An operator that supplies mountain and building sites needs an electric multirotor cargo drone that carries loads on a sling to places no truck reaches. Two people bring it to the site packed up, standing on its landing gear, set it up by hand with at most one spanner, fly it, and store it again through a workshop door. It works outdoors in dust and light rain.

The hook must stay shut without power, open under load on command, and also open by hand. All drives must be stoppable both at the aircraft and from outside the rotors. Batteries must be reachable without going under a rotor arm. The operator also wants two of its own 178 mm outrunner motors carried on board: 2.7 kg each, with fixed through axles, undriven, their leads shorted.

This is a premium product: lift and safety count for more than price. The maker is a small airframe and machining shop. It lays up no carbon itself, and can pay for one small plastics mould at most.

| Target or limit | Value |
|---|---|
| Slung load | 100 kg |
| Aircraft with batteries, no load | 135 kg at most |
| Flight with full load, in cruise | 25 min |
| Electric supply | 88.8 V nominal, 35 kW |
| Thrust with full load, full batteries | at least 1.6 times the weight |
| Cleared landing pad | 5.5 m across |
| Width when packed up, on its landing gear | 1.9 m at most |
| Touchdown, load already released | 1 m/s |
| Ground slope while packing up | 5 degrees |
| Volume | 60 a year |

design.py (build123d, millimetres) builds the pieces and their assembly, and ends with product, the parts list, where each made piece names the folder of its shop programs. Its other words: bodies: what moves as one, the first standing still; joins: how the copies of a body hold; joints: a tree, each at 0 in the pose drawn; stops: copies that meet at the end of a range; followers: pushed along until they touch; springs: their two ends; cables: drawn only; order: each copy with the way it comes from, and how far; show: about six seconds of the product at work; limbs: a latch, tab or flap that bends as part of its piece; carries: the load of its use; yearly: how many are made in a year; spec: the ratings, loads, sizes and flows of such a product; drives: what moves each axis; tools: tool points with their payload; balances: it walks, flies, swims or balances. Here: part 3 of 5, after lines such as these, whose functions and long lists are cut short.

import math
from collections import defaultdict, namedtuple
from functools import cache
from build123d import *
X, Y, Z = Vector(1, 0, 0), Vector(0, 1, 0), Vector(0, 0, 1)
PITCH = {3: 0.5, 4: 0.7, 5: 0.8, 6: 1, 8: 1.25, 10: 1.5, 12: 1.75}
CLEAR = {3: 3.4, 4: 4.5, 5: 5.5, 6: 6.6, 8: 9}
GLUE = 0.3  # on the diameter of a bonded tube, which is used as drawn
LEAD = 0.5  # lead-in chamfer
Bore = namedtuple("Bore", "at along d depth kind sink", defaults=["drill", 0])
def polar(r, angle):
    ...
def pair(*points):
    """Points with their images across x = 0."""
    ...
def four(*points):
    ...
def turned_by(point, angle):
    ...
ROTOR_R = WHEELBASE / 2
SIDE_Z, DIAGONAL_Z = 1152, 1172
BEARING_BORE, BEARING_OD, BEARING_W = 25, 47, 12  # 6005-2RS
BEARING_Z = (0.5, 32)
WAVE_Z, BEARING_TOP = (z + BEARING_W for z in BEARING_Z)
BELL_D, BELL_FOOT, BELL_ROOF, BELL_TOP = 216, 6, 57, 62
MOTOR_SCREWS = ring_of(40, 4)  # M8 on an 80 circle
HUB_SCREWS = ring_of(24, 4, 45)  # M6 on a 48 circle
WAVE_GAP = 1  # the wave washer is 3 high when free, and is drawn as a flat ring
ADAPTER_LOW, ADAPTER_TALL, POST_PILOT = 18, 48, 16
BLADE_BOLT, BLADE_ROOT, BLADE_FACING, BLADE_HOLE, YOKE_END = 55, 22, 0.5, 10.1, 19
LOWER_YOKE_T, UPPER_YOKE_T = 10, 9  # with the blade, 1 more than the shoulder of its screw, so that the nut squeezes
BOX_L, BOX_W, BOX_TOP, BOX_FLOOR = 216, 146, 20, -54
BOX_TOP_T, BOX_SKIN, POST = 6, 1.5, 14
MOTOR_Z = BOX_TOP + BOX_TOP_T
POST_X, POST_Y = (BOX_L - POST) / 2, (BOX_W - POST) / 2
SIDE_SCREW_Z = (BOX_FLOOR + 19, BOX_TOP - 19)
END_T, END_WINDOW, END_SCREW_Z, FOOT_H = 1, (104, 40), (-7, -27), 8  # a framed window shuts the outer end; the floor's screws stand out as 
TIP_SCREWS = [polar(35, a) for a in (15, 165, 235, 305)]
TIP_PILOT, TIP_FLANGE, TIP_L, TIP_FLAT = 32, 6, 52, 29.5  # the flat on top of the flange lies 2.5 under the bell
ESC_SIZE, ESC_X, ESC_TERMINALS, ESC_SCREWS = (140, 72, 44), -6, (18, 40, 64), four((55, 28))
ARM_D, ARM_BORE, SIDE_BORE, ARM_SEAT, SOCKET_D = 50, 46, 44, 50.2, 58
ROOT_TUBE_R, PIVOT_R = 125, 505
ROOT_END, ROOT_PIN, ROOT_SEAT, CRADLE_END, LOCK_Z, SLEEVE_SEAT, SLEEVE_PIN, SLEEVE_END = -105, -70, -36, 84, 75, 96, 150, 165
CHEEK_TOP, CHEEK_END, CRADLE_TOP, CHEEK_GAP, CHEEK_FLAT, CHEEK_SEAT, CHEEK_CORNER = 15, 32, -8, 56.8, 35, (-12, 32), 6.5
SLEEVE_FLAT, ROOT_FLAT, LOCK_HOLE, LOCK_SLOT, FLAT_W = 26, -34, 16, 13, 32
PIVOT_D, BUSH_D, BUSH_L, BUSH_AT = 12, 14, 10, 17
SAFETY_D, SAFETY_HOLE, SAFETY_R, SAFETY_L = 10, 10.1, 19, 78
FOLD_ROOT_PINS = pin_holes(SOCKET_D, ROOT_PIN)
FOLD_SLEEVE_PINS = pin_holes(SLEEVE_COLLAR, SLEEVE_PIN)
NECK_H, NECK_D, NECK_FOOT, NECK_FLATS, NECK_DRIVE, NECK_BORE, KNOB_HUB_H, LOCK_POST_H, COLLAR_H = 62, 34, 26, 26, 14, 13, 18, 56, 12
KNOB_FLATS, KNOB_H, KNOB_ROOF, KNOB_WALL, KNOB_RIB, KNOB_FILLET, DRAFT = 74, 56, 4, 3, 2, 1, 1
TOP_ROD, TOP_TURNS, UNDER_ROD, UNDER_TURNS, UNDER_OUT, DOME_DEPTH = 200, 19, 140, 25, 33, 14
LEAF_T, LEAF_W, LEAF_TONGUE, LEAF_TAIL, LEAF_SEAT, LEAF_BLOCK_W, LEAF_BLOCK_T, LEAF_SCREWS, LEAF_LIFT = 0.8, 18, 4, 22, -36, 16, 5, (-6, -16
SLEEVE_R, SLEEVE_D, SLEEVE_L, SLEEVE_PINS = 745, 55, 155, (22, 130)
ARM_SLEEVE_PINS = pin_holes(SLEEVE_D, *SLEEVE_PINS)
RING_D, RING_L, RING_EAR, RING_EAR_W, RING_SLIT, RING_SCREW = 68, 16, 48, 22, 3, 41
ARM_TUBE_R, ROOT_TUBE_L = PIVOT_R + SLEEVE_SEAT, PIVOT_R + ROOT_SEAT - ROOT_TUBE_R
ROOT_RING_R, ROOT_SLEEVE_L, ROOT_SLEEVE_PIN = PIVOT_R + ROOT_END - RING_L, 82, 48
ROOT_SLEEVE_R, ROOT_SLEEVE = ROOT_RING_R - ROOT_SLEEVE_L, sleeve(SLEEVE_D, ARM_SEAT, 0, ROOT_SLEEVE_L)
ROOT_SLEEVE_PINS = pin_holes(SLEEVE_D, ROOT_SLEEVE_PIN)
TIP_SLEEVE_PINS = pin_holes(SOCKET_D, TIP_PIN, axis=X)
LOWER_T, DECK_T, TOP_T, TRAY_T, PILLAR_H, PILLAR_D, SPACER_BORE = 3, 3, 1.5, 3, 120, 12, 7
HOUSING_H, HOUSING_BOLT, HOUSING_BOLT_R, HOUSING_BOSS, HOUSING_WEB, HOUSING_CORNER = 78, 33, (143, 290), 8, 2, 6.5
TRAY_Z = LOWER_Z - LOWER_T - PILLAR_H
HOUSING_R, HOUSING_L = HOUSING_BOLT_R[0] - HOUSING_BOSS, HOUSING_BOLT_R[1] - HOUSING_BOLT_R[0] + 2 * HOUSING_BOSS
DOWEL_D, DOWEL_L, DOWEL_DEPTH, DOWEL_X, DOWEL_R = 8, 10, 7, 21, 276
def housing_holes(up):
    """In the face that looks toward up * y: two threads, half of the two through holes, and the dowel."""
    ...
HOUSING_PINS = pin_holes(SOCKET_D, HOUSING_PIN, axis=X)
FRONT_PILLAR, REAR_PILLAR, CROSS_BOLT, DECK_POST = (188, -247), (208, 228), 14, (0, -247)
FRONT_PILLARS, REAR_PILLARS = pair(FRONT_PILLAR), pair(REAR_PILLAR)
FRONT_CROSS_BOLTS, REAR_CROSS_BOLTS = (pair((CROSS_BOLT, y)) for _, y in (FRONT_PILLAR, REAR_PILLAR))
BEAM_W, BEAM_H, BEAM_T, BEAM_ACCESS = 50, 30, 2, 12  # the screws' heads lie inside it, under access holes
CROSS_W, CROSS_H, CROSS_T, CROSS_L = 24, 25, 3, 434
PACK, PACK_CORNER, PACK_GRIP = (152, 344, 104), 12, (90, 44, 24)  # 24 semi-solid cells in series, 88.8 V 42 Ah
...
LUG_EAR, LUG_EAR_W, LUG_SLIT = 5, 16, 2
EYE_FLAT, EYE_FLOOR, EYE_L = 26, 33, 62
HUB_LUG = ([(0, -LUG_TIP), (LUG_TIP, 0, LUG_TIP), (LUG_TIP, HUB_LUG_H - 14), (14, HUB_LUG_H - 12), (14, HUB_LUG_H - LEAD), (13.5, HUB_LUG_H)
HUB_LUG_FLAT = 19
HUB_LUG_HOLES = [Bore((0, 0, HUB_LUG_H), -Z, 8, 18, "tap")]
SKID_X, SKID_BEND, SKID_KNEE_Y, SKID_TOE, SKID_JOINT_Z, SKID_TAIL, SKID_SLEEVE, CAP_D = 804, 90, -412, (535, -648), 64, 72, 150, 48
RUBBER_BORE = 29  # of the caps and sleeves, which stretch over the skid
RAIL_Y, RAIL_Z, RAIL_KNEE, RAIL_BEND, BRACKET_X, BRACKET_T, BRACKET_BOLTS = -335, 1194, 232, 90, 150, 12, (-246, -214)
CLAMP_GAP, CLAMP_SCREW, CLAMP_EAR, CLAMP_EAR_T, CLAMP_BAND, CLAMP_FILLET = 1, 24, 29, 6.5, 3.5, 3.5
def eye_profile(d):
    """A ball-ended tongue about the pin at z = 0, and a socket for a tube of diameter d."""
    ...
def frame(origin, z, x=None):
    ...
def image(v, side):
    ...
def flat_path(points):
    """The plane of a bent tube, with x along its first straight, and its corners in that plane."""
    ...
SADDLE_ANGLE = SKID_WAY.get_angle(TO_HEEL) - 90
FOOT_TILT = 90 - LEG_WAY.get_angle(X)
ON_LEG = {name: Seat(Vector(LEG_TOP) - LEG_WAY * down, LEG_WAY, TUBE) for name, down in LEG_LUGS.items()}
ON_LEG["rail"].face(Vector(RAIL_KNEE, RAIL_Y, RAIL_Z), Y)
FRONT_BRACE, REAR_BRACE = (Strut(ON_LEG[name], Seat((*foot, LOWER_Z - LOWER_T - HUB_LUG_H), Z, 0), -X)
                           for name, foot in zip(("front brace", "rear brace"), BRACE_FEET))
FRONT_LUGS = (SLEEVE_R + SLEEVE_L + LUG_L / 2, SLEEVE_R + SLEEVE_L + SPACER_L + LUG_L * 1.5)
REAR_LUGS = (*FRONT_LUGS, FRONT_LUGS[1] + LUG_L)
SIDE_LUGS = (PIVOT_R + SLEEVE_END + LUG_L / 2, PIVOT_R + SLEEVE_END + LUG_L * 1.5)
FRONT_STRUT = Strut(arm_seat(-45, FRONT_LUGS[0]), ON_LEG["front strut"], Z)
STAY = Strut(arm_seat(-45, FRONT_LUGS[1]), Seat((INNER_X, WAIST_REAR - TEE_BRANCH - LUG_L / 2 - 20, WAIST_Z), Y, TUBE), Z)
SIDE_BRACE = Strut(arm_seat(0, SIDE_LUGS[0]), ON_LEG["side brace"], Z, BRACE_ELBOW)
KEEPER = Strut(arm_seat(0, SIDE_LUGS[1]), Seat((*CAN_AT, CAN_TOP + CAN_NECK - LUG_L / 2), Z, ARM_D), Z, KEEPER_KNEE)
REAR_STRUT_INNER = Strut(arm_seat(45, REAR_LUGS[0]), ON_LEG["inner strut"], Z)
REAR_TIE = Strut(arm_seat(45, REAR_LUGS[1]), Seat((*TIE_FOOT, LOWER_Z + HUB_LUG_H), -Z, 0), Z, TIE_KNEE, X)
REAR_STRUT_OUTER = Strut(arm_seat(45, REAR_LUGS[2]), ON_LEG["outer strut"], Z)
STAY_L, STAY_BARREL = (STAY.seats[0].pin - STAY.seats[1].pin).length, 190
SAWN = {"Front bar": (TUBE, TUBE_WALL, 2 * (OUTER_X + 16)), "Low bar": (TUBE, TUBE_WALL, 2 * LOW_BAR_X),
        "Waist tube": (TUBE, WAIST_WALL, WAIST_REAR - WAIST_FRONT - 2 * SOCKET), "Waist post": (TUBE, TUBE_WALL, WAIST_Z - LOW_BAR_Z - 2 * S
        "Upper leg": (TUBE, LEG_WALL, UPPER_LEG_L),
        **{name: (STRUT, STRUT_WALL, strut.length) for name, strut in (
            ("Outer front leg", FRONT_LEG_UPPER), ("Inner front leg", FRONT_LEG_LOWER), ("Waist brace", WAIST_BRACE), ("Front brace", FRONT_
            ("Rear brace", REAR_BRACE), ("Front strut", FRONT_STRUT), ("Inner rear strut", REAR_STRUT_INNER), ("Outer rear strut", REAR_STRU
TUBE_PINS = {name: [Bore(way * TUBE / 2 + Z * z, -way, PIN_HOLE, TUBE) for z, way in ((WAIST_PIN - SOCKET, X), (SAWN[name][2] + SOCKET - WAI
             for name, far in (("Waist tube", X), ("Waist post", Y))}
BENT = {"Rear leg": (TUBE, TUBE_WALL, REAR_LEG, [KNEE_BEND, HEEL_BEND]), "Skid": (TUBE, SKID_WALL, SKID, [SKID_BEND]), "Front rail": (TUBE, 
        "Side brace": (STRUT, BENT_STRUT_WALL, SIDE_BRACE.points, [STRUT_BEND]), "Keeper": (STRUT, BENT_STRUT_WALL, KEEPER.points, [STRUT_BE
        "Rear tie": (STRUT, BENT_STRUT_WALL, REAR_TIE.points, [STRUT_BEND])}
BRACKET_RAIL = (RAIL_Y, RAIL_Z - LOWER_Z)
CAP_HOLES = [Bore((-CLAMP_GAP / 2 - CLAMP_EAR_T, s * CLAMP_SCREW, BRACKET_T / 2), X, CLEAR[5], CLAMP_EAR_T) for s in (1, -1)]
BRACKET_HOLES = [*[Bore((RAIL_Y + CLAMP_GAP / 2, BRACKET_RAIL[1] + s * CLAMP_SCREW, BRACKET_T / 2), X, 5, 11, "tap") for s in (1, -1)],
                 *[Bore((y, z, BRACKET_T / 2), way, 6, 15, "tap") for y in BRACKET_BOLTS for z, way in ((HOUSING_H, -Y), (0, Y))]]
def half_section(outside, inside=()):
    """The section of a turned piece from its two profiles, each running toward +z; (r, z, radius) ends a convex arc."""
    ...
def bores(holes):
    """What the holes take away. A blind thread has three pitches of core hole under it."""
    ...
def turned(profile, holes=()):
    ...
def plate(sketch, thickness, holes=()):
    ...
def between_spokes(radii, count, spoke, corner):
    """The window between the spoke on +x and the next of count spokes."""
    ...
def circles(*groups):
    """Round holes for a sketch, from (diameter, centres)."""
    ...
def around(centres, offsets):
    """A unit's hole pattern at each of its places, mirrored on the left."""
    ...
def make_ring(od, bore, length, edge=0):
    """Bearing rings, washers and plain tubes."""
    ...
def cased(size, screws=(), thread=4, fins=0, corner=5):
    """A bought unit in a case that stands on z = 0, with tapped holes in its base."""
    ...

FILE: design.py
def bracket_outline():
    x, y = BRACKET_RAIL
    with BuildSketch() as bracket:
        face, front, back = x + CLAMP_GAP / 2, BRACKET_BOLTS[0] - 12, BRACKET_BOLTS[1] + 10
        Polygon((back, 0), (back, HOUSING_H), (front - 14, HOUSING_H), (x + 20, y + CLAMP_EAR), (face, y + CLAMP_EAR), (face, y - CLAMP_EAR), (x + 18, y - CLAMP_EAR), (front, 0), align=None)
        fillet(bracket.vertices().filter_by(lambda v: face + 1 < v.X < front - 1), 10)
        with Locations(BRACKET_RAIL):
            Circle(TUBE / 2, mode=Mode.SUBTRACT)
        chamfer(bracket.vertices().filter_by(lambda v: v.X < face + 1 and abs(v.Y - y) < CLAMP_SCREW), 1)
        add(circles((30, [(x + 46, y - 15)]), (32, [(sum(BRACKET_BOLTS) / 2 - 6, HOUSING_H / 2)])), mode=Mode.SUBTRACT)
    return bracket.sketch


@cache
def make_rail_bracket():
    return plate(bracket_outline(), BRACKET_T, BRACKET_HOLES)

def rail_cap_outline():
    """About the rail's axis, as the bracket lies."""
    with BuildSketch() as cap:
        Circle(TUBE / 2 + CLAMP_BAND)
        Rectangle(CLAMP_GAP + 2 * CLAMP_EAR_T, 2 * CLAMP_EAR)
        fillet(cap.vertices().filter_by(lambda v: 1 < abs(v.Y) < CLAMP_SCREW), CLAMP_FILLET)
        Circle(TUBE / 2, mode=Mode.SUBTRACT)
        split(bisect_by=Plane(origin=(-CLAMP_GAP / 2, 0, 0), z_dir=-X))
    return cap.sketch


@cache
def make_rail_cap():
    return plate(rail_cap_outline(), BRACKET_T, CAP_HOLES)


@cache
def make_mast_foot():
    return turned(MAST_FOOT, MAST_FOOT_HOLES)


@cache
def make_mast_head():
    return turned(MAST_HEAD)


@cache
def make_antenna():
    return turned(([(17, 0), (34, 2), (37.5, 5), (37.5, 14), (34.5, 17, 3), (27, 17), (27, 20), (25, 22, 2)], []))


@cache
def make_battery_pack():
    """A handle is sunk in each end of its top, and the balance socket lies between them."""
    with BuildPart() as pack:
        add(cased(PACK, PACK_SCREWS, 6, corner=PACK_CORNER))
        for s in (1, -1):
            with Locations((0, s * PACK[1] / 2, PACK[2])):
                Box(PACK_GRIP[0], 2 * PACK_GRIP[1], 2 * PACK_GRIP[2], mode=Mode.SUBTRACT)
            with Locations((0, s * (PACK[1] / 2 - 8), PACK[2] - 7)):
                Cylinder(6, PACK_GRIP[0], rotation=(0, 90, 0))
        with Locations((0, 36, PACK[2])):
            Box(12, 30, 16, mode=Mode.SUBTRACT)
    return pack.part


@cache
def make_pack_plug():
    """Its nose points along -y."""
    with BuildPart() as plug:
        Box(*PACK_PLUG, align=(Align.CENTER, Align.MIN, Align.CENTER))
        chamfer(plug.edges().group_by(Axis.Y)[-1], 3)
        Box(*PACK_PLUG_NOSE, align=(Align.CENTER, Align.MAX, Align.CENTER))
        chamfer(plug.edges().group_by(Axis.Y)[0], 1)
    return plug.part


@cache
def make_converter():
    return cased(CONVERTER, CONVERTER_SCREWS, fins=13)


@cache
def make_contactor():
    with BuildPart() as contactor:
        add(cased(CONTACTOR, CONTACTOR_SCREWS))
        with BuildSketch(Plane.XY.offset(BUS_POST_H + BUS_T)):
            Rectangle(BUS_FEED, CONTACTOR_Y - BUS_R + BUS_ARM / 2, align=(Align.CENTER, Align.MAX))
            add(circles((CLEAR[6], pair((FEED_X, BUS_R - CONTACTOR_Y)))), mode=Mode.SUBTRACT)
        extrude(amount=PALM)
    return contactor.part


@cache
def make_parking_block():
    return cased(PARK_BLOCK, PARK_BLOCK_SCREWS, corner=3)


@cache
def make_fuse_box(side):
    with BuildPart() as box:
        add(cased(FUSE_BOX, [(side * x, y) for x, y in FUSE_SCREWS]))
        with Locations(*[(0, FUSE_BOX[1] / 2, z) for z in PACK_PLUG_Z]):
            Box(*PACK_SOCKET, align=(Align.CENTER, Align.MAX, Align.CENTER), mode=Mode.SUBTRACT)
    return box.part


@cache
def make_main_plug(side):
    """A plug in its upright socket, with a round-topped grip."""
    w, d, h = PLUG
    with BuildPart() as plug:
        with BuildSketch(Plane.XZ.offset(d / 2)):
            Rectangle(w - 16, h, align=(Align.CENTER, Align.MIN))
            fillet(vertices().group_by(Axis.Y)[-1], 12)
        extrude(amount=-PLUG_GRIP)
        Box(w - 16, d, PLUG_SHOULDER, align=(Align.CENTER, Align.CENTER, Align.MIN))
        Box(w, d, h - 70, align=(Align.CENTER, Align.CENTER, Align.MIN))
        with Locations((0, -d / 2, h / 2)):
            Box(22, 6, h - 24)
        add(bores([Bore((side * x, y, 0), Z, 4, 14) for x, y in PLUG_SCREWS]), mode=Mode.SUBTRACT)
    return plug.part


@cache
def make_plug_guide_pin():
    """Brass, and not live: the contacts lie inside the socket."""
    return turned(([(4, 0), (4, 22), (3, 22), (3, 28), (4, 28), (4, 52), (2.5, 56)], []))


@cache
def make_autopilot():
    return cased(AUTOPILOT)


@cache
def make_radio():
    return cased(RADIO, RADIO_SCREWS, fins=5)


@cache
def make_stop_receiver():
    return cased(RECEIVER, RADIO_SCREWS)


@cache
def make_aerial():
    """It hangs from its shoulder; the threaded stub passes through the tray."""
    return turned(([(0, -AERIAL_L), (4, 4 - AERIAL_L, 4), (5, -22), (6.5, -20), (6.5, 0), (3, 0), (3, 9)], []))


@cache
def make_power_monitor():
    with BuildPart() as monitor:
        add(cased(MONITOR, CONTACTOR_SCREWS, corner=4))
        with BuildSketch(Plane.XZ), Locations((0, MONITOR_WINDOW_Z)):
            SlotOverall(*MONITOR_WINDOW)
        extrude(amount=MONITOR[1], both=True, mode=Mode.SUBTRACT)
    return monitor.part


@cache
def make_pack_fan():
    """Its frame, hub and the vanes that carry the hub; the impeller is left out."""
    with BuildPart() as fan:
        add(cased(FAN, FAN_SCREWS, corner=4))
        window = between_spokes((FAN_HUB / 2, FAN_WAY / 2), 9, 2, 1)
        extrude([window.rotate(Axis.Z, 40 * k).face() for k in range(9)], FAN[2], dir=Z, mode=Mode.SUBTRACT)
    return fan.part


@cache
def make_board_hood():
    """Its four bosses stand on the tray, and hold its rim off by the gasket's thickness."""
    w, d, h = HOOD
    with BuildPart() as hood:
        with BuildSketch(Plane.XY.offset(GASKET_T)):
            RectangleRounded(w, d, HOOD_CORNER)
        extrude(amount=h - GASKET_T)
        chamfer(hood.edges().group_by(Axis.Z)[-1], LEAD)
        with BuildSketch():
            RectangleRounded(w - 2 * HOOD_WALL, d - 2 * HOOD_WALL, HOOD_CORNER - HOOD_WALL)
        extrude(amount=h - HOOD_WALL, mode=Mode.SUBTRACT)
        with BuildSketch(Plane.XY.offset(GASKET_T)), Locations(*HOOD_SCREWS):
            Circle(HOOD_BOSS / 2 + LEAD)
        extrude(amount=h - GASKET_T - HOOD_WALL)
        with BuildSketch(), Locations(*HOOD_SCREWS):
            Circle(HOOD_BOSS / 2 - 1)
        extrude(amount=GASKET_T)
        add(bores([Bore((x, y, 0), Z, 5, INSERT_L + 3) for x, y in HOOD_SCREWS]), mode=Mode.SUBTRACT)
        for end, width in ENTRY_W.items():
            with Locations((end * w / 2, 0, ENTRY_Z)):
                Box(4 * HOOD_WALL, width, ENTRY_H, mode=Mode.SUBTRACT)
    return hood.part


def gasket_sketch():
    w, d, _ = HOOD
    with BuildSketch() as gasket:
        RectangleRounded(w + 6, d + 6, HOOD_CORNER + 3)
        RectangleRounded(w + 6 - 2 * GASKET_W, d + 6 - 2 * GASKET_W + 2, 3, mode=Mode.SUBTRACT)
        add(circles((HOOD_BOSS - 1, HOOD_SCREWS)), mode=Mode.SUBTRACT)
    return gasket.sketch


@cache
def make_hood_gasket():
    return plate(gasket_sketch(), GASKET_FREE)


@cache
def make_lead_entry(end):
    """Its flange lies on the hood at z = 0; x runs to the rear, and y up or down as the end's wall looks."""
    with BuildPart() as entry:
        Box(ENTRY_W[end] + 4, ENTRY_H + 4, 2, align=(Align.CENTER, Align.CENTER, Align.MIN))
        Box(ENTRY_W[end], ENTRY_H, ENTRY_T, align=(Align.CENTER, Align.CENTER, Align.MAX))
        add(bores([Bore((x, end * y, 2), -Z, AUTOPILOT_LEAD if name == "autopilot" else SMALL_LEAD, ENTRY_T + 2) for name, (x, y) in ENTRY_HOLES[end].items()]), mode=Mode.SUBTRACT)
    return entry.part


@cache
def make_interface_board():
    with BuildPart() as board:
        with BuildSketch():
            Rectangle(*BOARD)
            add(circles((BOARD_HOLE, BOARD_SCREWS)), mode=Mode.SUBTRACT)
        extrude(amount=BOARD_T)
    return board.part


@cache
def make_stop_switch():
    with BuildPart() as switch:
        Box(18, 14, 20, align=(Align.CENTER, Align.CENTER, Align.MIN))
        revolve(half_section([(1.6, -20), (1.3, -9), (3, -9), (3, 0)]), Axis.Z)
    return switch.part


@cache
def make_inboard_stator():
    """The foot and the fixed axle."""
    top = CAN_BASE + CAN_H
    return turned(([(80, 0), (80, 10), (72, 14), (72, CAN_BASE - 1), (ARM_D / 2, CAN_BASE - 1), (ARM_D / 2, top + CAN_NECK)], []),
                  [*[Bore((x, y, 0), Z, 6, 14) for x, y in CAN_SCREWS], Bore((0, 0, top + CAN_NECK), -Z, 8, 20)])


@cache
def make_inboard_bell():
    top = CAN_BASE + CAN_H
    with BuildPart() as bell:
        revolve(half_section([(CAN_D / 2, CAN_BASE), (CAN_D / 2, top - 3), (CAN_D / 2 - 3, top, 3)], [(ARM_D / 2 + 0.05, CAN_BASE), (ARM_D / 2 + 0.05, top)]), Axis.Z)
        vent = Pos(0, 0, top) * between_spokes((36, 78), 6, 12, 8)
        extrude([vent.rotate(Axis.Z, 60 * k).face() for k in range(6)], 8, dir=-Z, mode=Mode.SUBTRACT)
    return bell.part


def hub_cap_sketch():
    with BuildSketch() as cap:
        SlotOverall(150, 50)
        Circle(38)
        fillet([v for v in cap.vertices() if abs(v.X) < 35], 20)
        add(circles((CLEAR[8], [(0, 0)]), (BLADE_HOLE, pair((BLADE_BOLT, 0)))), mode=Mode.SUBTRACT)
    return cap.sketch


@cache
def make_hub_cap():
    return plate(hub_cap_sketch(), HUB_CAP_T)


# ---- Hook ----
@cache
def make_hook_mount():
    return turned(HOOK_MOUNT, HOOK_MOUNT_HOLES)


@cache
def make_hook_housing():
    with BuildPart() as housing:
        revolve(half_section(*HOOK_HOUSING), Axis.Z)
        with BuildSketch():
            RegularPolygon(HOOK_FLATS / 2, 8, major_radius=False, rotation=22.5)
        extrude(amount=HOOK_L, mode=Mode.INTERSECT)
        add(bores(HOOK_HOUSING_HOLES + HOOK_COVER_HOLES + HOOK_PORTS), mode=Mode.SUBTRACT)
    return housing.part


def hook_cover_sketch():
    with BuildSketch() as cover:
        RectangleRounded(*HOOK_COVER[:2], 4)
    return cover.sketch


HOOK_COVER_SCREW_HOLES = [Bore((0, y, HOOK_COVER[2]), -Z, CLEAR[4], HOOK_COVER[2]) for y in HOOK_COVER_SCREWS]


@cache
def make_hook_cover():
    return plate(hook_cover_sketch(), HOOK_COVER[2], HOOK_COVER_SCREW_HOLES)


def link_pocket():
    with BuildSketch() as pocket:
        SlotOverall(*LINK_POCKET)
    return pocket.sketch


@cache
def make_hook_block():
    with BuildPart() as block:
        revolve(half_section(*HOOK_BLOCK), Axis.Z)
        Box(LATCH_SLOT, 2 * BLOCK_D, 2 * LATCH_SLOT_TOP, mode=Mode.SUBTRACT)
        extrude(link_pocket(), LINK_POCKET_DEPTH, dir=Z, mode=Mode.SUBTRACT)
        extrude(Pos(0, 0, LINK_FLARE) * link_pocket(), LINK_FLARE, dir=-Z, taper=-LINK_FLARE_ANGLE, mode=Mode.SUBTRACT)
        add(bores([ROD_GUIDE, SPRING_SEAT, GREASE_PORT, GREASE_WAY, *BLOCK_PINS, *BLOCK_HOLLOWS]), mode=Mode.SUBTRACT)
    return block.part


def latch_sketch():
    """About its pivot. The horn above and the heel below meet the stop pin; the toe is an arc about the pawl's pin."""
    top, foot = BEAM_TOP - LATCH_PIVOT[1], BEAM_FOOT - LATCH_PIVOT[1]
    pawl = Vector(PAWL_PIVOT) - Vector(LATCH_PIVOT)
    toe, shut, opened, pin = pawl.X + PAWL_BITE / 2, LATCH_STOP_ANGLE - LATCH_OVER, LATCH_STOP_ANGLE + LATCH_SWING, STOP_PIN / 2
    under = pawl.Y - math.sqrt(PAWL_DROP ** 2 - (PAWL_BITE / 2) ** 2)
    with BuildSketch() as latch:
        with BuildLine():
            Polyline((toe - PAWL_BITE, under), (toe - 7, under), (toe - 16, foot), turned_by((LATCH_STOP_R + 4, pin), opened), turned_by((LATCH_HUB, pin), opened), polar(LATCH_HUB + 1, 212),
                     turned_by((LATCH_HUB, -pin), shut), turned_by((LATCH_STOP_R + 3, -pin), shut), turned_by((LATCH_STOP_R + 3, -pin - 5), shut), (0, LATCH_HUB))
            RadiusArc((0, LATCH_HUB), (LATCH_HUB, 0), LATCH_HUB)
            Polyline((LATCH_HUB, 0), (LATCH_HUB, top), (toe - 2, top), (toe, top - 2), (toe, under))
            RadiusArc((toe, under), (toe - PAWL_BITE, under), PAWL_DROP)
        make_face()
        fillet(latch.vertices().filter_by(lambda v: v.X < toe - 6 and abs(math.hypot(v.X, v.Y) - LATCH_HUB) > 0.01), 1)
    return latch.sketch


@cache
def make_hook_latch():
    return plate(latch_sketch(), LATCH_T, LATCH_HOLES)


def pawl_sketch():
    """About its pivot: the hook and its bevel below, the nose ahead, the hand lever behind. The spring stands on its back, between the hump and the heel that meet the slot's roof."""
    x, y = (p - q for p, q in zip(PAWL_NOSE, PAWL_PIVOT))
    roof, back, heel = (z - PAWL_PIVOT[1] for z in (LATCH_SLOT_TOP, PAWL_BACK, PAWL_HEEL))
    bite = PAWL_BITE / 2
    lip = -math.sqrt((PAWL_DROP + 0.03) ** 2 - bite ** 2)
    crown = Vector(x, y) + Vector(polar(PAWL_NOSE_R, 60))
    with BuildSketch() as pawl:
        with BuildLine():
            Polyline((bite, lip), (bite + 1.5, lip + 0.3), (bite + 1.5, -9), (-6, -4), (-9, 5), (x, y - PAWL_NOSE_R))
            ThreePointArc((x, y - PAWL_NOSE_R), (x - PAWL_NOSE_R, y), crown)
            Polyline(crown, (x + 7, y), (x + 11, roof), (x + 16, roof), (0, back), (12, back), (14, heel), (17, heel), (36, 4), (36, -1), (15, 2), (9, -2), (9, lip - 5),
                     (5, lip - 11), (-bite, lip - 0.8), (-bite, lip))
            RadiusArc((-bite, lip), (bite, lip), -PAWL_DROP - 0.03)
        make_face()
        fillet(pawl.vertices().filter_by(lambda v: v.X > x + 3 and (v.X > 4 or v.Y > lip + 1)), 1.5)
    return pawl.sketch


@cache
def make_hook_pawl():
    return plate(pawl_sketch(), LATCH_T, PAWL_HOLES)


@cache
def make_pawl_spring():
    return make_ring(SPRING_D, SPRING_D - 2 * SPRING_WIRE, SPRING_L)


@cache
def make_push_rod():
    return turned(PUSH_ROD, PUSH_ROD_HOLES)


@cache
def make_actuator_case():
    return turned(([(12, -ACTUATOR_L), (ACTUATOR_D / 2, 8 - ACTUATOR_L), (ACTUATOR_D / 2, 0)], [(4.05, -ACTUATOR_L), (4.05, 50 - ACTUATOR_L), (0, 50 - ACTUATOR_L)]),
                  [Bore((x, y, 0), -Z, 4, 12) for x, y in ACTUATOR_SCREWS])


ROD_L = TRAY_Z - TRAY_T - ACTUATOR_L + 48 - PUSH_ROD_Z - PUSH_ROD_L


@cache
def make_actuator_rod():
    return turned(([(2.5, -9), (2.5, 0), (4, 0), (4, ROD_L)], []))


@cache
def make_link(straight, radius, wire):
    """A welded link or ring that hangs in the xz plane from the middle of its top wire."""
    with BuildPart() as link:
        if straight:
            with BuildSketch(Plane.XZ, mode=Mode.PRIVATE) as centre:
                with Locations((0, -radius - straight / 2)):
                    SlotCenterToCenter(straight, 2 * radius, rotation=90)
            with BuildSketch(Plane.YZ):
                Circle(wire / 2)
            sweep(path=centre.sketch.wire())
        else:
            with Locations((0, 0, -radius)):
                Torus(radius, wire / 2, rotation=(90, 0, 0))
    return link.part


EYE_BOLT_FACE = 2 * LINKS[3][1] + 10


@cache
def make_eye_bolt():
    with BuildPart() as eye:
        add(make_link(*LINKS[3]))
        revolve(half_section([(5, -EYE_BOLT_FACE - 17), (5, -EYE_BOLT_FACE), (13, -EYE_BOLT_FACE), (13, 5 - EYE_BOLT_FACE), (7, 12 - EYE_BOLT_FACE)]), Axis.Z)
    return eye.part


@cache
def make_anchor_shank():
    with BuildPart() as shank:
        revolve(half_section(*ANCHOR_SHANK), Axis.Z)
        Box(40, FLUKE_T + 0.2, 2 * ANCHOR_SLOT, mode=Mode.SUBTRACT)
        add(bores(ANCHOR_HOLES), mode=Mode.SUBTRACT)
    return shank.part


def fluke_sketch():
    with BuildSketch() as fluke:
        with BuildLine():
            ThreePointArc((-FLUKE_SPAN, 30), (0, -6), (FLUKE_SPAN, 30))
            Polyline((FLUKE_SPAN, 30), (FLUKE_SPAN - 8, 34), (26, 16), (14, 16), (12, ANCHOR_SLOT), (-12, ANCHOR_SLOT), (-14, 16), (-26, 16), (8 - FLUKE_SPAN, 34), (-FLUKE_SPAN, 30))
        make_face()
        fillet(fluke.vertices(), 2)
    return fluke.sketch


FLUKE_HOLES = [Bore((0, ANCHOR_BOLT, FLUKE_T), -Z, CLEAR[6], FLUKE_T)]


@cache
def make_anchor_fluke():
    return plate(fluke_sketch(), FLUKE_T, FLUKE_HOLES)


# ---- Landing frame ----
@cache
def make_sawn_tube(name):
    d, wall, length = SAWN[name]
    with BuildPart() as tube:
        add(make_ring(d, d - 2 * wall, length))
        if name in TUBE_PINS:
            add(bores(TUBE_PINS[name]), mode=Mode.SUBTRACT)
    return tube.part


@cache
def make_bent_tube(name):
    d, wall, points, radii = BENT[name]
    with BuildPart() as tube:
        with BuildLine() as path:
            FilletPolyline(*flat_path(points)[1], radius=radii)
        with BuildSketch(Plane.YZ):
            Circle(d / 2)
            Circle(d / 2 - wall, mode=Mode.SUBTRACT)
        sweep(path=path.wire())
    return tube.part


def tee_outline():
    with BuildSketch() as tee:
        Rectangle(TEE_RUN, TEE_W)
        Rectangle(TEE_W, TEE_BRANCH, align=(Align.CENTER, Align.MIN))
        fillet(tee.vertices().filter_by(lambda v: abs(v.X) < TEE_RUN / 2 - 1 and v.Y < TEE_BRANCH - 1), TEE_CORNER)
    return tee.sketch


@cache
def make_tee():
    """The run lies along x, the branch along +y."""
    with BuildPart() as tee:
        extrude(tee_outline(), TEE_W / 2, both=True)
        fillet([e for e in tee.edges() if abs(e.center().Z) > 1 and abs(e.center().X) < TEE_RUN / 2 - 0.1 and e.center().Y < TEE_BRANCH - 0.1], TEE_ROUND)
        add(bores([*TEE_BORES, TEE_PIN]), mode=Mode.SUBTRACT)
    return tee.part


@cache
def make_knuckle():
    return turned(KNUCKLE, [KNUCKLE_BORE, KNUCKLE_PIN])


@cache
def make_leg_foot():
    """The socket lies along z; the rear bar crosses the ball aslant."""
    across = Y.rotate(Axis.X, FOOT_TILT)
    return turned(FOOT, [Bore(across * FOOT_BALL / 2, -across, TUBE + GLUE, FOOT_BALL)])


@cache
def make_ball_cap():
    return turned(BALL_CAP)


@cache
def make_tube_plug():
    return turned(TUBE_PLUG)


@cache
def make_leg_plug():
    return turned(LEG_PLUG)


@cache
def make_coupler():
    return turned(COUPLER)


@cache
def make_saddle():
    with BuildPart() as saddle:
        revolve(half_section(*SADDLE), Axis.Z)
        Cylinder(TUBE / 2, 3 * TUBE, rotation=(90 - SADDLE_ANGLE, 0, 0), mode=Mode.SUBTRACT)
    return saddle.part


def lug_outline(d):
    ring, reach, screw = LUG[d]
    with BuildSketch() as lug:
        Circle(ring / 2)
        with Locations((0, TONGUE / 2)):
            Rectangle(reach + LUG_TIP, LUG_T, align=(Align.MIN, Align.MIN))
        Rectangle(screw + LUG_EAR, LUG_EAR_W, align=(Align.MAX, Align.CENTER))
        fillet(lug.vertices().filter_by(lambda v: abs(math.hypot(v.X, v.Y) - ring / 2) < 0.01 and abs(v.Y) > 1), LUG_FILLET)
        fillet(lug.vertices().group_by(Axis.X)[0], 2)
    return lug.sketch


def lug_holes(d):
    x, half = -LUG[d][2], LUG_EAR_W / 2
    return [Bore((x, -half, 0), Y, CLEAR[5], half), Bore((x, half, 0), -Y, 5, half, "tap through")]


@cache
def make_lug(d):
    """A slit clamp for a tube along z, with a flat lug toward +x beside the tube's centre plane."""
    ring, reach, _ = LUG[d]
    with BuildPart() as lug:
        extrude(lug_outline(d), LUG_L / 2, both=True)
        with Locations((ring / 2 + LEAD, TONGUE / 2, 0)):  # seat of the eye
            Box(reach, ring, 2 * LUG_L, align=(Align.MIN, Align.MAX, Align.CENTER), mode=Mode.SUBTRACT)
        fillet(lug.edges().filter_by(Axis.Y).group_by(Axis.X)[-1], LUG_TIP)
        Box(ring, LUG_SLIT, 2 * LUG_L, align=(Align.MAX, Align.CENTER, Align.CENTER), mode=Mode.SUBTRACT)
        add(bores([Bore((0, 0, LUG_L / 2), -Z, d, LUG_L), Bore((reach, 0, 0), Y, EYE_HOLE, 20), *lug_holes(d)]), mode=Mode.SUBTRACT)
    return lug.part


def tongued(profile, flat, holes=()):
    with BuildPart() as eye:
        revolve(half_section(*profile), Axis.Z)
        with Locations(*[(0, s * (TONGUE / 2 + 15), flat) for s in (1, -1)]):
            Box(60, 30, 60, align=(Align.CENTER, Align.CENTER, Align.MAX), mode=Mode.SUBTRACT)
        add(bores([Bore((0, TONGUE / 2, 0), -Y, EYE_HOLE, TONGUE), *holes]), mode=Mode.SUBTRACT)
    return eye.part


@cache
def make_eye(d):
    return tongued(eye_profile(d), EYE_FLAT)


@cache
def make_hub_lug():
    return tongued(HUB_LUG, HUB_LUG_FLAT, HUB_LUG_HOLES)


@cache
def make_stay_rod():
    return tongued(([(0, -10), (10, 0, 10), (10, 20), (5.5, 28), (5.5, 50), (3, 54), (3, STAY_L - STAY_BARREL + 25)], []), EYE_FLAT)


@cache
def make_stay_tensioner():
    with BuildPart() as tensioner:
        add(tongued(([(0, -10), (10, 0, 10), (10, 20), (5, 28), (5, 50), (8, 54), (8, 130), (5, 134), (5, 172), (7, 172), (7, 182), (5, STAY_BARREL)], []), EYE_FLAT,
                    [Bore((0, 0, STAY_BARREL), -Z, 6, 40)]))
        with BuildSketch(Plane.YZ):  # its lever, drawn shut and in one with the barrel
            with BuildLine(mode=Mode.PRIVATE) as lever:
                ThreePointArc((-4, 110), (-30, 140), (-40, 185))
            SlotArc(lever.wire(), 7)
        extrude(amount=4, both=True)
    return tensioner.part


@cache
def make_lock_pin():
    """Ball-lock pin, 8 x 20; its balls are drawn in."""
    return turned(([(3.4, -27), (3.98, -26), (3.98, 0), (7, 0), (7, 4), (5, 6), (5, 13), (8, 15), (8, 18), (3, 18), (3, 21)], []))


@cache
def make_skid_cap():
    return turned(([(CAP_D / 2, -26), (CAP_D / 2, 4), (CAP_D / 2 - 4, 8, 4)], [(RUBBER_BORE / 2, -26), (RUBBER_BORE / 2, 0), (0, 0)]))


# ---- Standard parts ----
NUT = {6: (10, 5.2, 7), 8: (13, 6.8, 9.2), 10: (16, 8.4, 11.4)}  # ISO 7040: across flats, hexagon, overall
KEY = {3: 2.5, 4: 3, 5: 4, 6: 5, 8: 6}
SHOULDER = {10: (8, 13, 16, 7), 12: (10, 16, 18, 9)}  # ISO 7379: thread, its length, head, its height
BLADE_SHOULDER = 40

@cache
def make_screw(d, length, button=False):
    r, tip = d / 2, min(0.6, 0.12 * d)
    if button:
        head, high = {4: 3.8, 5: 4.75, 6: 5.25, 8: 7}[d], 0.55 * d
        top = [(head, 0), (head, 0.15 * high), (0.4 * head, high, 1.2 * head)]
    else:
        head, high = {3: 2.75, 4: 3.5, 5: 4.25, 6: 5, 8: 6.5}[d], d
        top = [(head, 0), (head, 0.9 * d), (0.9 * head, d)]
    with BuildPart() as screw:
        revolve(half_section([(r - tip, -length), (r, tip - length), (r, 0), *top]), Axis.Z)
        with BuildSketch(Plane.XY.offset(high)):
            RegularPolygon((KEY[d] - button * (1 if d > 4 else 0.5)) / 2, 6, major_radius=False)
        extrude(amount=-0.55 * high, mode=Mode.SUBTRACT)
    return screw.part


@cache
def make_shoulder_screw(d, length):
    m, run, head, high = SHOULDER[d]
    with BuildPart() as screw:
        revolve(half_section([(m / 2 - 0.6, -length - run), (m / 2, 0.6 - length - run), (m / 2, -length), (d / 2 - 0.01, -length), (d / 2 - 0.01, 0),
                              (head / 2, 0), (head / 2, high - 0.6), (head / 2 - 0.6, high)]), Axis.Z)
        with BuildSketch(Plane.XY.offset(high)):
            RegularPolygon(d / 4, 6, major_radius=False)
        extrude(amount=-4, mode=Mode.SUBTRACT)
    return screw.part


@cache
def make_thin_nut():
    with BuildPart() as nut:
        with BuildSketch():
            RegularPolygon(5, 6, major_radius=False)
            Circle(3, mode=Mode.SUBTRACT)
        extrude(amount=3.2)
    return nut.part


@cache
def make_nut(d):
    flats, body, high = NUT[d]
    with BuildPart() as nut:
        with BuildSketch():
            RegularPolygon(flats / 2, 6, major_radius=False)
        extrude(amount=body)
        revolve(half_section([(0.47 * flats, body), (0.4 * flats, high)]), Axis.Z)
        Cylinder(d / 2, 3 * high, mode=Mode.SUBTRACT)
    return nut.part


@cache
def make_clinch_nut():
    return turned(([(CLINCH_HOLE / 2, -0.9), (CLINCH_HOLE / 2, 0), (3.95, 0), (3.95, 2)], [(2, -0.9), (2, 2)]))


@cache
def make_insert():
    return turned(([(2.5, -INSERT_L), (2.5, 0)], [(2, -INSERT_L), (2, 0)]))


@cache
def make_dome_nut():
    with BuildPart() as nut:
        with BuildSketch():
            RegularPolygon(9, 6, major_radius=False)
        extrude(amount=9.6)
        revolve(half_section([(8.55, 9.6), (8.55, 15.45), (0, 24, 8.55)]), Axis.Z)
        Cylinder(6, 2 * 14.4, mode=Mode.SUBTRACT)
    return nut.part


@cache
def make_rod(d, z0, z1, end):
    """Threaded rod and dowel pins."""
    return turned(([(d / 2 - end, z0), (d / 2, z0 + end), (d / 2, z1 - end), (d / 2 - end, z1)], []))


# ---- Putting it together: every copy gets its place, its body and its step of the order ----
# Glue is structural epoxy on metal and carbon, retaining compound on the lock rods, and contact adhesive on foam and rubber.
# Every thread without a lock nut, the push rod's and the eye bolt's too, goes in with thread locker, which is no join here
PLACES, BODIES, JOINS = defaultdict(list), defaultdict(list), []
JOINTS, STOPS, DRIVES, FOLLOWERS, SPRINGS, LIMBS, GROUPS, HUB_HEADS, PAWLS = [], [], [], [], [], [], [], {}, {}


def xyz(v):
    return [round(c, 4) for c in Vector(v)]


class Bench:
    """A group that is built aside. Places and ways are given in its own frame."""

    def __init__(self, name, at=Location(), body="frame"):
        self.name, self.at, self.body, self.steps = name, at, body, []

    def way(self, way):
        return xyz((self.at * Pos(way)).position - self.at.position)

    def copy(self, piece, place, body=None):
        PLACES[piece].append(self.at * place)
        name = f"{piece}-{len(PLACES[piece])}"
        BODIES[body or self.body].append(name)
        return name

    def step(self, names, way, travel):
        self.steps.append({"put": list(names), "from": self.way(way), "travel": travel} if self.steps else {"put": list(names)})

    def put(self, piece, *places, way=None, travel=150, on=None, by="glue", body=None):
        """Copies that come from one side: along their own z, unless a way is given. on: what they are joined to."""
        names = [self.copy(piece, place, body) for place in places]
        self.step(names, way or Plane(places[0]).z_dir, travel)
        JOINS.extend([name, on, by] for name in names if on)
        return names[0]

    def by_path(self, *moves):
        """The last step comes by these moves, from its place outward."""
        self.steps[-1] = {"put": self.steps[-1]["put"], "path": [self.way(move) for move in moves]}

    def take(self, group, way=Z, travel=300):
        GROUPS.append({"group": group.name, "steps": group.steps})
        self.step(["@" + group.name], way, travel)

    def screws(self, piece, centres, z, way=Z, travel=120):
        return self.put(piece, *[frame((x, y, z), way) for x, y in centres], travel=travel)

    def pins(self, at, holes, piece="Button screw M4x6"):
        """The screws in a socket's cross holes."""
        for hole in holes:
            self.put(piece, at * frame(hole.at, -hole.along), travel=20)

    def lug(self, seat, side, tube, way, travel=150, piece=None):
        at = self.at.inverse() * lug_place(seat, side)
        self.put(piece or ("Tube lug" if seat.d == TUBE else "Arm lug"), at, way=way, travel=travel, on=tube, by="clamp")
        self.put("Cap screw M5x16", at * frame(lug_holes(seat.d)[0].at, -Y), travel=25)

    def ring(self, r, tube, way):
        """A clamp ring on an arm, its ear down."""
        at = frame((r, 0, 0), X, -Z)
        self.put("End ring", at, way=way, travel=1000, on=tube, by="clamp")
        self.put("Cap screw M5x20", at * frame((RING_SCREW, RING_EAR_W / 2, RING_L / 2), Y))

    def bearing(self, z, way, shaft, seat, turning):
        rings = [self.copy("Bearing outer ring", Pos(0, 0, z)), self.copy("Bearing inner ring", Pos(0, 0, z), turning)]
        self.step(rings, way, 200)
        if seat:
            JOINS.append([rings[0], seat, "press"])
        shaft.append(rings[1])


def joint(name, kind, on, moves, at, axis, **more):
    JOINTS.append({"name": name, "type": kind, "on": on, "moves": moves, "at": xyz(at), "axis": xyz(axis), **more})


def arm_frame(arm):
    return Pos(0, 0, arm.z) * Rot(0, 0, arm.angle)


def along(r):
    """On an arm: z outward, x up."""
    return frame((r, 0, 0), X, Z)


def side_of(arm):
    return 1 if math.cos(math.radians(arm.angle)) > 0 else -1


def side_name(side):
    return "right" if side > 0 else "left"


def lug_place(seat, side):
    out, normal = image(seat.out, side), image(seat.normal, side)
    return frame(image(seat.centre, side), out.cross(normal), out)


def eye_place(seat, side):
    way, normal = image(seat.way, side), image(seat.normal, side)
    return frame(image(seat.pin, side), way, normal.cross(way))


# Nuts that are brought in from the side
SIDEWAYS = {ON_LEG["rail"]: Vector(130, 30, -90), STAY.seats[1]: Z * 150, REAR_TIE.seats[1]: Vector(60, 110, -60), FRONT_BRACE.seats[1]: Y * -200}


def bolt_eye(bench, seat, side):
    pin, normal = image(seat.pin, side), image(seat.normal, side)
    bench.put("Cap screw M8x30", frame(pin - normal * TONGUE / 2, -normal), travel=35)
    bench.put("Lock nut M8", frame(pin + normal * (TONGUE / 2 + (LUG_T if seat.d else TONGUE)), normal), travel=24)
    if seat in SIDEWAYS:
        bench.by_path(normal * 19, image(SIDEWAYS[seat], side))


def build_motor(arm, at):
    rotor = f"{arm.name} rotor"
    motor, spin = Bench(f"{arm.name} motor", at, f"{arm.name} arm"), Rot(0, 0, arm.blades - arm.angle)
    carrier = motor.put("Stator carrier", Pos())
    stator = motor.put("Stator", Pos(), on=carrier)
    inner_rings = []
    motor.bearing(BEARING_Z[1], -Z, inner_rings, carrier, rotor)
    shaft = motor.put("Motor shaft", spin, body=rotor)
    motor.put("Inner spacer", Pos(0, 0, WAVE_Z), way=-Z, body=rotor)
    motor.put("Outer spacer", Pos(0, 0, WAVE_Z + WAVE_GAP), way=-Z)
    motor.put("Wave washer", Pos(0, 0, WAVE_Z), way=-Z)
    motor.bearing(BEARING_Z[0], -Z, inner_rings, None, rotor)
    JOINS.extend([ring, shaft, "press"] for ring in inner_rings)
    motor.put("Shaft nut", frame((0, 0, BEARING_Z[0]), -Z), body=rotor)
    bell = Bench(f"{arm.name} bell", at * spin, rotor)
    magnets = bell.put("Magnet ring", Pos(), way=-Z, on=bell.put("Motor bell", Pos()))
    motor.take(bell)
    height = ADAPTER_LOW if arm.z == SIDE_Z else ADAPTER_TALL
    motor.put("Low prop adapter" if height == ADAPTER_LOW else "Tall prop adapter", spin * Pos(0, 0, BELL_TOP), body=rotor)
    yoke = motor.put("Lower yoke", spin * Pos(0, 0, BELL_TOP + height), body=rotor)
    seat = BELL_TOP + height + LOWER_YOKE_T
    motor.put("Yoke post", spin * Pos(0, 0, seat), on=yoke, body=rotor)
    motor.put(f"Cap screw M6x{height + 22}", *[spin * Pos(x, y, seat) for x, y in HUB_SCREWS], body=rotor)
    HUB_HEADS[rotor] = motor.steps[-1]["put"]
    joint(rotor, "hinge", f"{arm.name} arm", rotor, at.position, Z * arm.hand)
    DRIVES.append({"joint": rotor, "by": [stator, magnets], "rated": 36, "peak": 60, "speed": 14000, "brake": False})
    return motor, at * spin * Pos(0, 0, seat)


def build_box(arm):
    at = arm_frame(arm) * Pos(ROTOR_R, 0, 0)
    box = Bench(f"{arm.name} box", at, f"{arm.name} arm")
    motor, blade_seat = build_motor(arm, at * Pos(0, 0, MOTOR_Z))
    box.put("Box top", Pos(0, 0, BOX_TOP))
    box.take(motor)
    box.screws("Cap screw M8x20", MOTOR_SCREWS, BOX_TOP, -Z)
    box.put("End block", frame((-BOX_L / 2, 0, 0), X, Y), way=-Z)
    box.put("Box post", Pos(POST_X, POST_Y), Pos(POST_X, -POST_Y), way=-Z)
    box.screws("Cap screw M6x16", four((POST_X, POST_Y)), MOTOR_Z)
    floor = Bench(f"{arm.name} box floor", at, box.body)
    floor.put("Box floor", Pos(0, 0, BOX_FLOOR - BOX_SKIN))
    floor.put("Speed controller", Pos(ESC_X, 0, BOX_FLOOR))
    floor.screws("Cap screw M4x12", [(ESC_X + x, y) for x, y in ESC_SCREWS], BOX_FLOOR - BOX_SKIN, -Z)
    box.take(floor, -Z)
    box.screws("Box foot", four((POST_X, POST_Y)), BOX_FLOOR - BOX_SKIN, -Z)
    box.screws("Cap screw M6x20", four((POST_X, POST_Y)), BOX_FLOOR - BOX_SKIN - FOOT_H, -Z)
    box.put("Box end", frame((BOX_L / 2, 0, 0), X, Y))
    box.put("Button screw M4x8", *[frame((BOX_L / 2 + END_T, y, z), X) for y in (POST_Y, -POST_Y) for z in END_SCREW_Z])
    for s in (1, -1):
        box.put("Box side", frame((0, s * BOX_W / 2, 0), Y * s, X * -s))
        box.put("Button screw M5x10", *[frame((x, s * (BOX_W / 2 + BOX_SKIN), z), Y * s) for x in (POST_X, -POST_X) for z in SIDE_SCREW_Z])
    return box, blade_seat


def arm_struts(arm):
    """The struts that are pinned to an arm, from the hub outward."""
    if arm.z == SIDE_Z:
        return {"brace": SIDE_BRACE, "keeper": KEEPER}
    return {"inner strut": REAR_STRUT_INNER, "tie": REAR_TIE, "outer strut": REAR_STRUT_OUTER} if arm.angle < 180 else {"strut": FRONT_STRUT, "stay": STAY}


def build_arm(arm):
    side, beside = side_of(arm), arm.z == SIDE_Z
    bench = Bench(f"{arm.name} arm", arm_frame(arm), f"{arm.name} arm")
    tube = bench.put("Side arm tube" if beside else "Arm tube", along(ARM_TUBE_R))
    half = bench.put("Silver fold sleeve" if beside else "Fold sleeve", along(PIVOT_R), way=-X, on=tube)
    bench.pins(along(PIVOT_R), FOLD_SLEEVE_PINS, "Cap screw M4x12")
    for s in (1, -1):
        bench.put("Pivot bush", frame((PIVOT_R, s * BUSH_AT, 0), Y * s), on=half, by="press")
    post = bench.put("Arm barrel" if beside else "Lock post", frame((PIVOT_R + LOCK_Z, 0, SLEEVE_FLAT), Z), on=half)
    if beside:
        bench.put("Barrel strap", along(PIVOT_R + LOCK_Z), way=Z, on=half)
    else:
        bench.put("Arm sleeve", along(SLEEVE_R), travel=1000, on=tube)
        bench.pins(along(SLEEVE_R), ARM_SLEEVE_PINS)
    r = (SIDE_LUGS if beside else REAR_LUGS if arm.angle < 180 else FRONT_LUGS)[-1] + LUG_L / 2
    for strut in arm_struts(arm).values():
        if strut in (STAY, REAR_TIE):
            bench.put("Spacer ring", along(FRONT_LUGS[0] + LUG_L / 2), travel=1000, on=tube)
        bench.lug(strut.seats[0], side, tube, X, 1000)
    bench.ring(r, tube, X)
    if not beside and arm.angle < 180:
        bench.put("Spacer ring", along(r + RING_L), travel=1000, on=tube)
    tip = frame((ROTOR_R - BOX_L / 2, 0, 0), -X, -Y)
    bench.put("Tip sleeve", tip, way=X, on=tube)
    box, blade_seat = build_box(arm)
    bench.take(box, X)
    bench.put("Cap screw M5x16", *[tip * Pos(x, y, TIP_FLANGE) for x, y in TIP_SCREWS], travel=70)
    bench.pins(tip, TIP_SLEEVE_PINS)
    return bench, half, post, blade_seat


def fit_pawl(root, arm):
    under = frame((PIVOT_R, 0, LEAF_SEAT), -Z, X)
    root.put("Pawl block", under, travel=40)
    PAWLS[arm] = root.put("Lock pawl", under * Pos(0, 0, LEAF_BLOCK_T), travel=40)
    root.put("Cap screw M4x12", *[under * Pos(x, 0, LEAF_BLOCK_T + LEAF_T) for x in LEAF_SCREWS], travel=40)
    bend = Plane(root.at * under * Pos(0, 0, LEAF_BLOCK_T + LEAF_T / 2))
    LIMBS.append({"name": f"{arm.name} pawl", "of": PAWLS[arm], "box": [[0, -LEAF_W, -1], [LOCK_Z, LEAF_W, 2]], "at": xyz(bend.origin), "axis": xyz(bend.y_dir), "range": [0, LEAF_LIFT]})


def build_root(arm):
    root, beside = Bench(f"{arm.name} root", arm_frame(arm)), arm.z == SIDE_Z
    half = root.put("Silver fold root" if beside else "Fold root", along(PIVOT_R))
    sleeved = arm.name == "front right"
    tube = root.put("Side root tube" if beside else "Sleeved root tube" if sleeved else "Root tube", along(ROOT_TUBE_R), way=-X, on=half)
    root.pins(along(PIVOT_R), FOLD_ROOT_PINS)
    fit_pawl(root, arm)
    if arm.angle > 180:
        root.ring(ROOT_RING_R, tube, -X)
    if sleeved:
        root.put("Root sleeve", along(ROOT_SLEEVE_R), way=-X, travel=300, on=tube)
        root.pins(along(ROOT_SLEEVE_R), ROOT_SLEEVE_PINS)
    at = frame((HOUSING_R, 0, 0), X, -Y if beside else Y)
    housing = root.put("Root housing", at, way=-X, travel=250, on=tube)
    root.pins(at, HOUSING_PINS)
    for dowel in (housing_holes(up)[-1] for up in (1, -1)):
        root.put("Root dowel", at * frame(Vector(dowel.at) + dowel.along * DOWEL_DEPTH, -dowel.along), on=housing, by="press")
    return root, half


def fit_lock(main, arm, post, root):
    """Gives the setting at which the lock frees the arm."""
    name, beside = f"{arm.name} lock", arm.z == SIDE_Z
    way, seat, height = (-Z, ROOT_FLAT, NECK_H) if beside else (Z, SLEEVE_FLAT + LOCK_POST_H + TOP_TURNS * PITCH[12], KNOB_HUB_H)
    pawl = PAWLS[arm]
    pressed = {f"{arm.name} pawl": LEAF_LIFT}
    lock = Bench(name, arm_frame(arm) * frame((PIVOT_R + LOCK_Z, 0, seat), way, X), name)
    hub = lock.put("Lock neck" if beside else "Knob hub", Pos())
    rod = lock.put("Under lock rod" if beside else "Top lock rod", Pos(0, 0, height + KNOB_ROOF + DOME_DEPTH), travel=250, on=hub)
    lock.put("Lock knob", Pos(0, 0, height))
    lock.put("Dome nut M12" if beside else "Left-hand dome nut M12", Pos(0, 0, height + KNOB_ROOF), on=rod)
    main.take(lock, way, 200)
    if beside:
        joint(name, "screw", f"{arm.name} arm", name, lock.at.position, -Z, pitch=PITCH[12], range=[0, 360 * UNDER_OUT], comes_out=True, after=pressed, holds_by=[pawl, hub])
        return {**pressed, name: 360 * UNDER_TURNS}
    collar = main.put("Lock collar", arm_frame(arm) * frame((PIVOT_R + LOCK_Z, 0, ROOT_FLAT), -Z, X), travel=40, on=rod, body=name)
    joint(name, "screw", f"{arm.name} arm", name, lock.at.position, Z, pitch=-PITCH[12], range=[0, 360 * TOP_TURNS], after=pressed, holds_by=[pawl, collar])
    STOPS.extend([{"joint": name, "at": 0, "between": [collar, root]}, {"joint": name, "at": 360 * TOP_TURNS, "between": [hub, post]}])
    return {**pressed, name: 360 * TOP_TURNS}


def fit_arm(main, arm, bench, half, post, root):
    """Lays an arm in its cradle, and fits its pivot, its lock and its safety pin. Screw and pin go in from the front on a side arm, and from behind on the others."""
    main.take(bench, Z, 400)
    radial, hand = Vector(*polar(1, arm.angle)), side_of(arm) * (-1 if arm.z == SIDE_Z else 1)
    near, far = (arm_frame(arm) * frame((PIVOT_R, s * CHEEK_FLAT, 0), Y * s, Z) for s in (hand, -hand))
    main.put("Pivot screw", near, travel=90)
    main.put("Lock nut M10", far)
    main.by_path(Plane(far).z_dir * (SHOULDER[PIVOT_D][1] + 1), Z * 200)
    free = {**fit_lock(main, arm, post, root), **{f"{arm.name} {name} pin": 30 for name in arm_struts(arm)}}
    pin = f"{arm.name} safety pin"
    free[pin] = SAFETY_L + 2
    catch = main.put("Safety pin", near * Pos(-SAFETY_R, 0, 0), travel=free[pin], body=pin)
    joint(pin, "slide", "frame", pin, near.position - Z * SAFETY_R, Plane(near).z_dir, range=[0, free[pin]], comes_out=True)
    joint(f"{arm.name} fold", "hinge", "frame", bench.body, radial * PIVOT_R + Z * arm.z, radial.cross(Z), range=[0, 90], after=free, holds_by=[catch, half])
    STOPS.extend({"joint": f"{arm.name} fold", "at": at, "between": [half, root]} for at in (0, 90))


def build_hook():
    hook = Bench("hook")
    housing = hook.put("Hook housing", Pos(0, 0, HOOK_Z))
    hook.pins(Pos(0, 0, HOOK_Z), HOOK_PORTS, "Button screw M4x8")
    inner_rings = []
    hook.bearing(HOOK_Z + HOOK_SEAT, -Z, inner_rings, housing, "swivel")
    head = Bench("hook block", Pos(0, 0, BLOCK_Z), "swivel")
    block = head.put("Hook block", Pos())
    head.put("Button screw M6x10", frame(GREASE_PORT.at, -Y))
    spring = head.put("Pawl spring", Pos(0, SPRING_Y, PAWL_BACK), way=-Z)
    sling, link = build_sling()
    head.take(sling, -Z)
    latch = head.put("Hook latch", frame((-LATCH_T / 2, *LATCH_PIVOT), X, Y), way=-Y, body="latch")
    pawl = head.put("Hook pawl", frame((-LATCH_T / 2, *PAWL_PIVOT), X, Y), body="pawl")
    head.by_path(Z * -0.5, Y * 80)
    stop = head.put("Hook pin", frame((-18, *LATCH_STOP), X), frame((-18, *PAWL_PIVOT), X), on=block, by="press")
    head.put("Latch pin", frame((-30, *LATCH_PIVOT), X), on=block, by="press")
    hook.take(head, -Z)
    hook.put("Inner spacer", Pos(0, 0, HOOK_Z + HOOK_SEAT + BEARING_W), body="swivel")
    hook.bearing(HOOK_Z + HOOK_SEAT + HOOK_SPAN, Z, inner_rings, housing, "swivel")
    JOINS.extend([ring, block, "press"] for ring in inner_rings)
    hook.put("Shaft nut", Pos(0, 0, BLOCK_Z + SPINDLE_NUT), body="swivel")
    hook.put("Hook mount", Pos(0, 0, HOOK_Z + HOOK_L))
    cover = frame((HOOK_FLATS / 2, 0, HOOK_Z + HOOK_COVER_Z), X, Y)
    hook.put("Hook cover", cover)
    hook.put("Cap screw M4x12", *[cover * Pos(hole.at) for hole in HOOK_COVER_SCREW_HOLES])
    drive = Bench("release")
    parts = [drive.copy("Release actuator", Pos(0, 0, TRAY_Z - TRAY_T)), drive.copy("Release rod", Pos(0, 0, PUSH_ROD_Z + PUSH_ROD_L), "push rod")]
    drive.step(parts, Z, 0)
    rod = drive.put("Push rod", Pos(0, 0, PUSH_ROD_Z), way=-Z, body="push rod")
    joint("swivel", "hinge", "frame", "swivel", (0, 0, HOOK_Z), Z)
    # 100 kg put 310 N on the pawl. At 2.5 g the rod needs 110 N to trip it greased, 370 N dry, and 480 N if the pawl's pin is dry too
    joint("release", "slide", "frame", "push rod", (0, 0, PUSH_ROD_Z), -Z, range=[0, RELEASE])
    joint("pawl", "hinge", "swivel", "pawl", Vector(0, *PAWL_PIVOT) + Z * BLOCK_Z, X, range=[0, PAWL_SWING])
    joint("latch", "hinge", "swivel", "latch", Vector(0, *LATCH_PIVOT) + Z * BLOCK_Z, -X, range=[-LATCH_OVER, LATCH_SWING], after={"release": RELEASE}, holds_by=[pawl, latch])
    joint("sling", "slide", "swivel", "sling", (0, 0, BLOCK_Z), -Z, range=[-LINK_LIFT, SLING_DROP], comes_out=True)
    FOLLOWERS.extend([{"joint": "pawl", "between": [pawl, rod], "toward": -1}, {"joint": "sling", "between": [link, latch], "toward": 1}])
    SPRINGS.append({"copy": spring, "from": ["pawl", [0, SPRING_Y, BLOCK_Z + PAWL_BACK]], "to": ["swivel", [0, SPRING_Y, BLOCK_Z + PAWL_BACK + SPRING_L]]})
    STOPS.append({"joint": "sling", "at": -LINK_LIFT, "between": [link, block]})
    STOPS.extend({"joint": "pawl", "at": at, "between": [pawl, block]} for at in (0, PAWL_SWING))
    STOPS.extend({"joint": "latch", "at": at, "between": [latch, stop]} for at in (-LATCH_OVER, LATCH_SWING))
    DRIVES.append({"joint": "release", "by": parts, "rated": 800, "peak": 1000, "speed": 10, "brake": True})  # the brake is its self-locking screw
    return hook, drive


def build_sling():
    sling = Bench("sling", body="sling")
    inside = LINKS[0][1] - LINKS[0][2] / 2
    z = BLOCK_Z + BEAM_TOP + inside - math.sqrt(inside ** 2 - (LATCH_T / 2) ** 2) + LINKS[0][2] / 2
    links = []
    for k, (name, (straight, radius, wire)) in enumerate(zip(("Long link", "Short link", "Sling ring", "Sling eye"), LINKS)):
        z += k and (wire + LINKS[k - 1][2]) / 2
        links.append(sling.copy(name, Pos(0, 0, z) * Rot(0, 0, 90 * k)))
        top, z = z, z - straight - 2 * radius
    sling.step(links, Z, 0)
    foot = top - EYE_BOLT_FACE - ANCHOR_L
    sling.put("Anchor shank", Pos(0, 0, foot), way=-Z)
    sling.put("Anchor fluke", frame((0, FLUKE_T / 2, foot), -Y, X), way=-Z)
    sling.put("Button screw M6x30", frame((0, -10, foot + ANCHOR_BOLT), -Y))
    sling.put("Lock nut M6", frame((0, 10, foot + ANCHOR_BOLT), Y))
    return sling, links[0]


def build_tray():
    tray = Bench("tray")
    sheet = tray.put("Tray", Pos(0, 0, TRAY_Z - TRAY_T))
    tray.put("Board standoff", *[Pos(x, y, TRAY_Z - TRAY_T) for x, y in around([(BOARD_X, BAY_Y)], BOARD_SCREWS)], way=-Z, on=sheet, by="press")
    beam = tray.put("Hook beam", Pos(0, 0, TRAY_Z))
    tray.put("Release lead bush", frame((0, 0, TRAY_Z + BEAM_H), -Z), way=Z, on=beam)
    tray.put("Cross beam", frame((0, REAR_PILLAR[1], TRAY_Z - TRAY_T), -Z, Y))
    tray.screws("Cap screw M6x16", REAR_CROSS_BOLTS, TRAY_Z + BEAM_T)
    tray.screws("Lock nut M6", REAR_CROSS_BOLTS, TRAY_Z - TRAY_T - CROSS_T, -Z)
    tray.put("Beam spacer", *[Pos(x, y, TRAY_Z) for x, y in FRONT_PILLARS])
    tray.put("Cross beam", frame((0, FRONT_PILLAR[1], TRAY_Z + BEAM_H), Z, Y))
    tray.screws("Cap screw M6x16", FRONT_CROSS_BOLTS, TRAY_Z + BEAM_H - BEAM_T, -Z)
    tray.screws("Lock nut M6", FRONT_CROSS_BOLTS, TRAY_Z + BEAM_H + CROSS_T)
    hook, release = build_hook()
    tray.take(release, -Z)
    tray.screws("Cap screw M4x12", ACTUATOR_SCREWS, TRAY_Z + BEAM_T)
    tray.take(hook, -Z)
    tray.screws("Cap screw M6x70", HOOK_SCREWS, TRAY_Z + BEAM_T)
    tray.put("Interface board", Pos(BOARD_X, BAY_Y, TRAY_Z - TRAY_T + BOARD_POST))
    tray.screws("Cap screw M3x8", around([(BOARD_X, BAY_Y)], BOARD_SCREWS), TRAY_Z - TRAY_T + BOARD_POST + BOARD_T)
    tray.put("Hood gasket", Pos(BOARD_X, BAY_Y, TRAY_Z), on=sheet)
    cover = Bench("hood", Pos(BOARD_X, BAY_Y, TRAY_Z))
    hood = cover.put("Board hood", Pos())
    cover.put("Hood insert", *[frame((x, y, 0), -Z) for x, y in HOOD_SCREWS], on=hood, by="press")
    for end, piece in ((-1, "Inner lead entry"), (1, "Outer lead entry")):
        cover.put(piece, frame((end * HOOD[0] / 2, 0, ENTRY_Z), X * end, Y), on=hood)
    tray.take(cover)
    tray.screws("Cap screw M4x12", around([(BOARD_X, BAY_Y)], HOOD_SCREWS), TRAY_Z - TRAY_T, -Z)
    damper = tray.put("Autopilot damper", Pos(AUTOPILOT_X, BAY_Y, TRAY_Z), on=sheet)
    tray.put("Autopilot", Pos(AUTOPILOT_X, BAY_Y, TRAY_Z + PAD_T), on=damper)
    tray.put("Radio", Pos(RADIO_X, BAY_Y, TRAY_Z))
    tray.put("Stop receiver", Pos(RECEIVER_X, BAY_Y, TRAY_Z))
    tray.screws("Cap screw M4x12", around([(RADIO_X, BAY_Y), (RECEIVER_X, BAY_Y)], RADIO_SCREWS), TRAY_Z - TRAY_T, -Z)
    tray.put("Aerial", *[Pos(x, y, TRAY_Z - TRAY_T) for x, y in [*AERIALS, STOP_AERIAL]], way=-Z)
    tray.screws("Aerial nut", [*AERIALS, STOP_AERIAL], TRAY_Z)
    tray.put("Stop switch", Pos(*SWITCH_AT, TRAY_Z))
    tray.screws("Switch nut", [SWITCH_AT], TRAY_Z - TRAY_T, -Z)
    return tray
